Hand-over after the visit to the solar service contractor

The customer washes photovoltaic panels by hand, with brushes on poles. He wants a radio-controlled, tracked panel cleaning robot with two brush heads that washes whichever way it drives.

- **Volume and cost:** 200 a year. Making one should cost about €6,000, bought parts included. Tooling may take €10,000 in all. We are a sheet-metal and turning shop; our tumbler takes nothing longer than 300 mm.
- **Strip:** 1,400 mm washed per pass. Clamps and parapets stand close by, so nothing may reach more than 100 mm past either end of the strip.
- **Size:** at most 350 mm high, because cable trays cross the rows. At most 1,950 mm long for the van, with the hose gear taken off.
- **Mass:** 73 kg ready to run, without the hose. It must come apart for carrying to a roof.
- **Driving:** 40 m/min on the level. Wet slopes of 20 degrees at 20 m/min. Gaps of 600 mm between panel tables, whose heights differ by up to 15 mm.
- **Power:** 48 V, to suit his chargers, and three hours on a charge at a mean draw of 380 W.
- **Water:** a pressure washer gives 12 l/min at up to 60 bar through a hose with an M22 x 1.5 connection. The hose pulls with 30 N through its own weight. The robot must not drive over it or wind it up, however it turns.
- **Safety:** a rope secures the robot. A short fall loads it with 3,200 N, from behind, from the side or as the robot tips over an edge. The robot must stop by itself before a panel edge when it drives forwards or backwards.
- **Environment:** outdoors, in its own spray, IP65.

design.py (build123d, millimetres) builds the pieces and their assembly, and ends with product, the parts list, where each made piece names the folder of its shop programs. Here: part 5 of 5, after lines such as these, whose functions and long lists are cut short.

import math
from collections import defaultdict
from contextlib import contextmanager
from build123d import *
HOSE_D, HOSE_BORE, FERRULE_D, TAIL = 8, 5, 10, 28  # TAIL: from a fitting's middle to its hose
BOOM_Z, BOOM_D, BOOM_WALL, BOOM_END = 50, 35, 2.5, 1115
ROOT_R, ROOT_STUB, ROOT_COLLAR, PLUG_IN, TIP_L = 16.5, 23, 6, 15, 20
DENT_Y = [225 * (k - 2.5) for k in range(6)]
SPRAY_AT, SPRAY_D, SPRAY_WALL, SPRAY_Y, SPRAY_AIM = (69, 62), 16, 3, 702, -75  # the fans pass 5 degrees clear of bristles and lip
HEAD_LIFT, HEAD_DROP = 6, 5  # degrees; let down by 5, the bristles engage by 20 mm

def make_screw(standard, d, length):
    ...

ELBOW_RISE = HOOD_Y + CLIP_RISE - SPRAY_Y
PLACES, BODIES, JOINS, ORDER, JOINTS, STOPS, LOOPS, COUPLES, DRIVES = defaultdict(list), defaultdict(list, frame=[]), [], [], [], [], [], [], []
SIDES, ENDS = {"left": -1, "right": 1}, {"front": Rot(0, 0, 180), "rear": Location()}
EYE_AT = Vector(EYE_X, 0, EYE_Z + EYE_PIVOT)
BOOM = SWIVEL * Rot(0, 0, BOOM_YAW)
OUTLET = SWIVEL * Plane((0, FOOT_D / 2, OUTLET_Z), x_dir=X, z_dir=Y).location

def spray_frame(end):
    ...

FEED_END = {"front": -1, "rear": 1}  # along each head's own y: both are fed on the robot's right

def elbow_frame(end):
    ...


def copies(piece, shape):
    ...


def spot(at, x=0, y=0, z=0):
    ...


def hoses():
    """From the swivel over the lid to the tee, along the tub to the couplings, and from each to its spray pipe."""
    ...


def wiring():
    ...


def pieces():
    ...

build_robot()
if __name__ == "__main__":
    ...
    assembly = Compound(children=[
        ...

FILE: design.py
        *copies("Cap screw M6x16", make_screw("ISO4762", 6, 16)),  # Cap screw M6x16
        *copies("Cap screw M6x20", make_screw("ISO4762", 6, 20)),  # Cap screw M6x20
        *copies("Cap screw M6x45", make_screw("ISO4762", 6, 45)),  # Cap screw M6x45
        *copies("Cap screw M8x20", make_screw("ISO4762", 8, 20)),  # Cap screw M8x20
        *copies("Hex screw M5x16", make_screw("ISO4017", 5, 16)),  # Hex screw M5x16
        *copies("Hex screw M8x45", make_screw("ISO4017", 8, 45)),  # Hex screw M8x45
        *copies("Set screw M4x6", make_screw("ISO4026", 4, 6)),  # Set screw M4x6
        *copies("Set screw M5x6", make_screw("ISO4026", 5, 6)),  # Set screw M5x6
        *copies("Set screw M6x8", make_screw("ISO4026", 6, 8)),  # Set screw M6x8
    ])

    product = {
        "name": "Tracked solar panel cleaning robot",
        "yearly": 200,
        "pieces": pieces(),
        "bodies": dict(BODIES),
        # Every screw without a lock nut goes in with thread locker. Flanges on tub and lid, the screws through them, both ends of the
        # motor sleeves and the water threads are bedded in sealant, for IP65. Neither compound is listed or drawn
        "joins": JOINS,
        "joints": sorted(JOINTS, key=lambda joint: joint["on"] != "frame"),
        "stops": STOPS,
        "loops": LOOPS,
        "couples": COUPLES,
        "drives": DRIVES,
        # 48 V rail: battery, 35 Ah and 50 A, through the 40 A fuse and the main switch, on 6 mm2; 16 A at rated power, 36 A at peak.
        #   Behind the contactor and the bars: four drivers, 15 A peak each, each on 2 x 1.5 mm2 behind a 15 A fuse of the block.
        #   Left and right track drivers: 200 W motors, 10 A peak, phases and Hall sensors in one 7 mm cable.
        #   Front and rear brush drivers: 180 W motors, 8 A peak, through socket, plug and a 7 mm cable along the head.
        #   Ahead of the contactor: the control board, 1 A, on a short lead to its 2 A fuse, with a switched output and a 4 mm cable for each track brake, 0.15 A.
        #   Both of these outputs are fed through the brake relay.
        # 12 V rail, 1 A, from the board's converter: the coils of contactor, 0.25 A, and brake relay, 0.04 A, side by side behind the stop button,
        #   so that the button cuts all four drives and the brakes close, even if the controller hangs; two status lamps; the charge display.
        # 5 V rail, 0.2 A: four edge sensors, each on a 4 mm cable through its gland to an input of the board.
        # 3.3 V rail, 0.15 A: controller, gyro, radio with its aerial lead, and the CAN bus, a 4 mm cable to each driver. There is no fan.
        # On the board each kind of lead has a socket of its own series and pole count; only the VH series carries 48 V.
        # The 8 mm runs are water hoses; a lead of several cores is one cable
        "cables": wiring() + hoses(),
        "order": ORDER,
        "show": [
            {"move": {"front brush": 720, "rear brush": -720}, "seconds": 1, "steady": True},
            {"move": {"front brush": 2160, "rear brush": -2160, "left track": 540, "right track": 540, "boom": -30}, "seconds": 2, "steady": True},
            {"move": {"front brush": 3240, "rear brush": -3240, "left track": 180, "right track": 900, "boom": 60, "front head": HEAD_LIFT}, "seconds": 1.5, "steady": True},
            {"move": {"front brush": 4320, "rear brush": -4320, "left track": 540, "right track": 1260, "boom": 0, "front head": 0}, "seconds": 1.5, "steady": True}],
        "spec": {
            "size": [None, 1550, 300], "grams": 73000,
            "volts": 48, "watts": 380, "ip": 65, "run_hours": 3,
            "loads": [{"on": "Rope eye-1", "newtons": 3200, "way": [1, 0, 0]},  # the safety rope catches a fall of 0.2 m: from behind,
                      {"on": "Rope eye bolt-1", "newtons": 3200, "way": [0, 1, 0], "at": list(EYE_AT)},  # from the side,
                      {"on": "Rope eye bolt-1", "newtons": 3200, "way": [0, 0.866, 0.5], "at": list(EYE_AT)},  # and as the robot tips over an edge
                      {"on": "Hose coupling-1", "newtons": 30, "way": [0, 0, -1]},  # the hose that hangs from the boom
                      {"in": "Swivel cap-1", "bar": 60}, {"in": "Spray pipe-1", "bar": 60}],
            # Through boom and swivel, and through each spray pipe to its last nozzle; the hoses among the cables lie between
            "flows": [{"of": "water", "bar": 60, "in": list(spot(BOOM, BOOM_END + TIP_L + 10, 0, BOOM_Z)), "out": list(spot(OUTLET, z=TAIL - 2)), "bore": 4},
                      *({"of": "water", "bar": 60, "in": list(spot(elbow_frame(end), TAIL - 2, 0, ELBOW_RISE)),
                         "out": list(spot(spray_frame(end), SPRAY_D / 2 + 5, 0, FEED_END[end] * DENT_Y[0])), "bore": 2} for end in ENDS)]},
    }
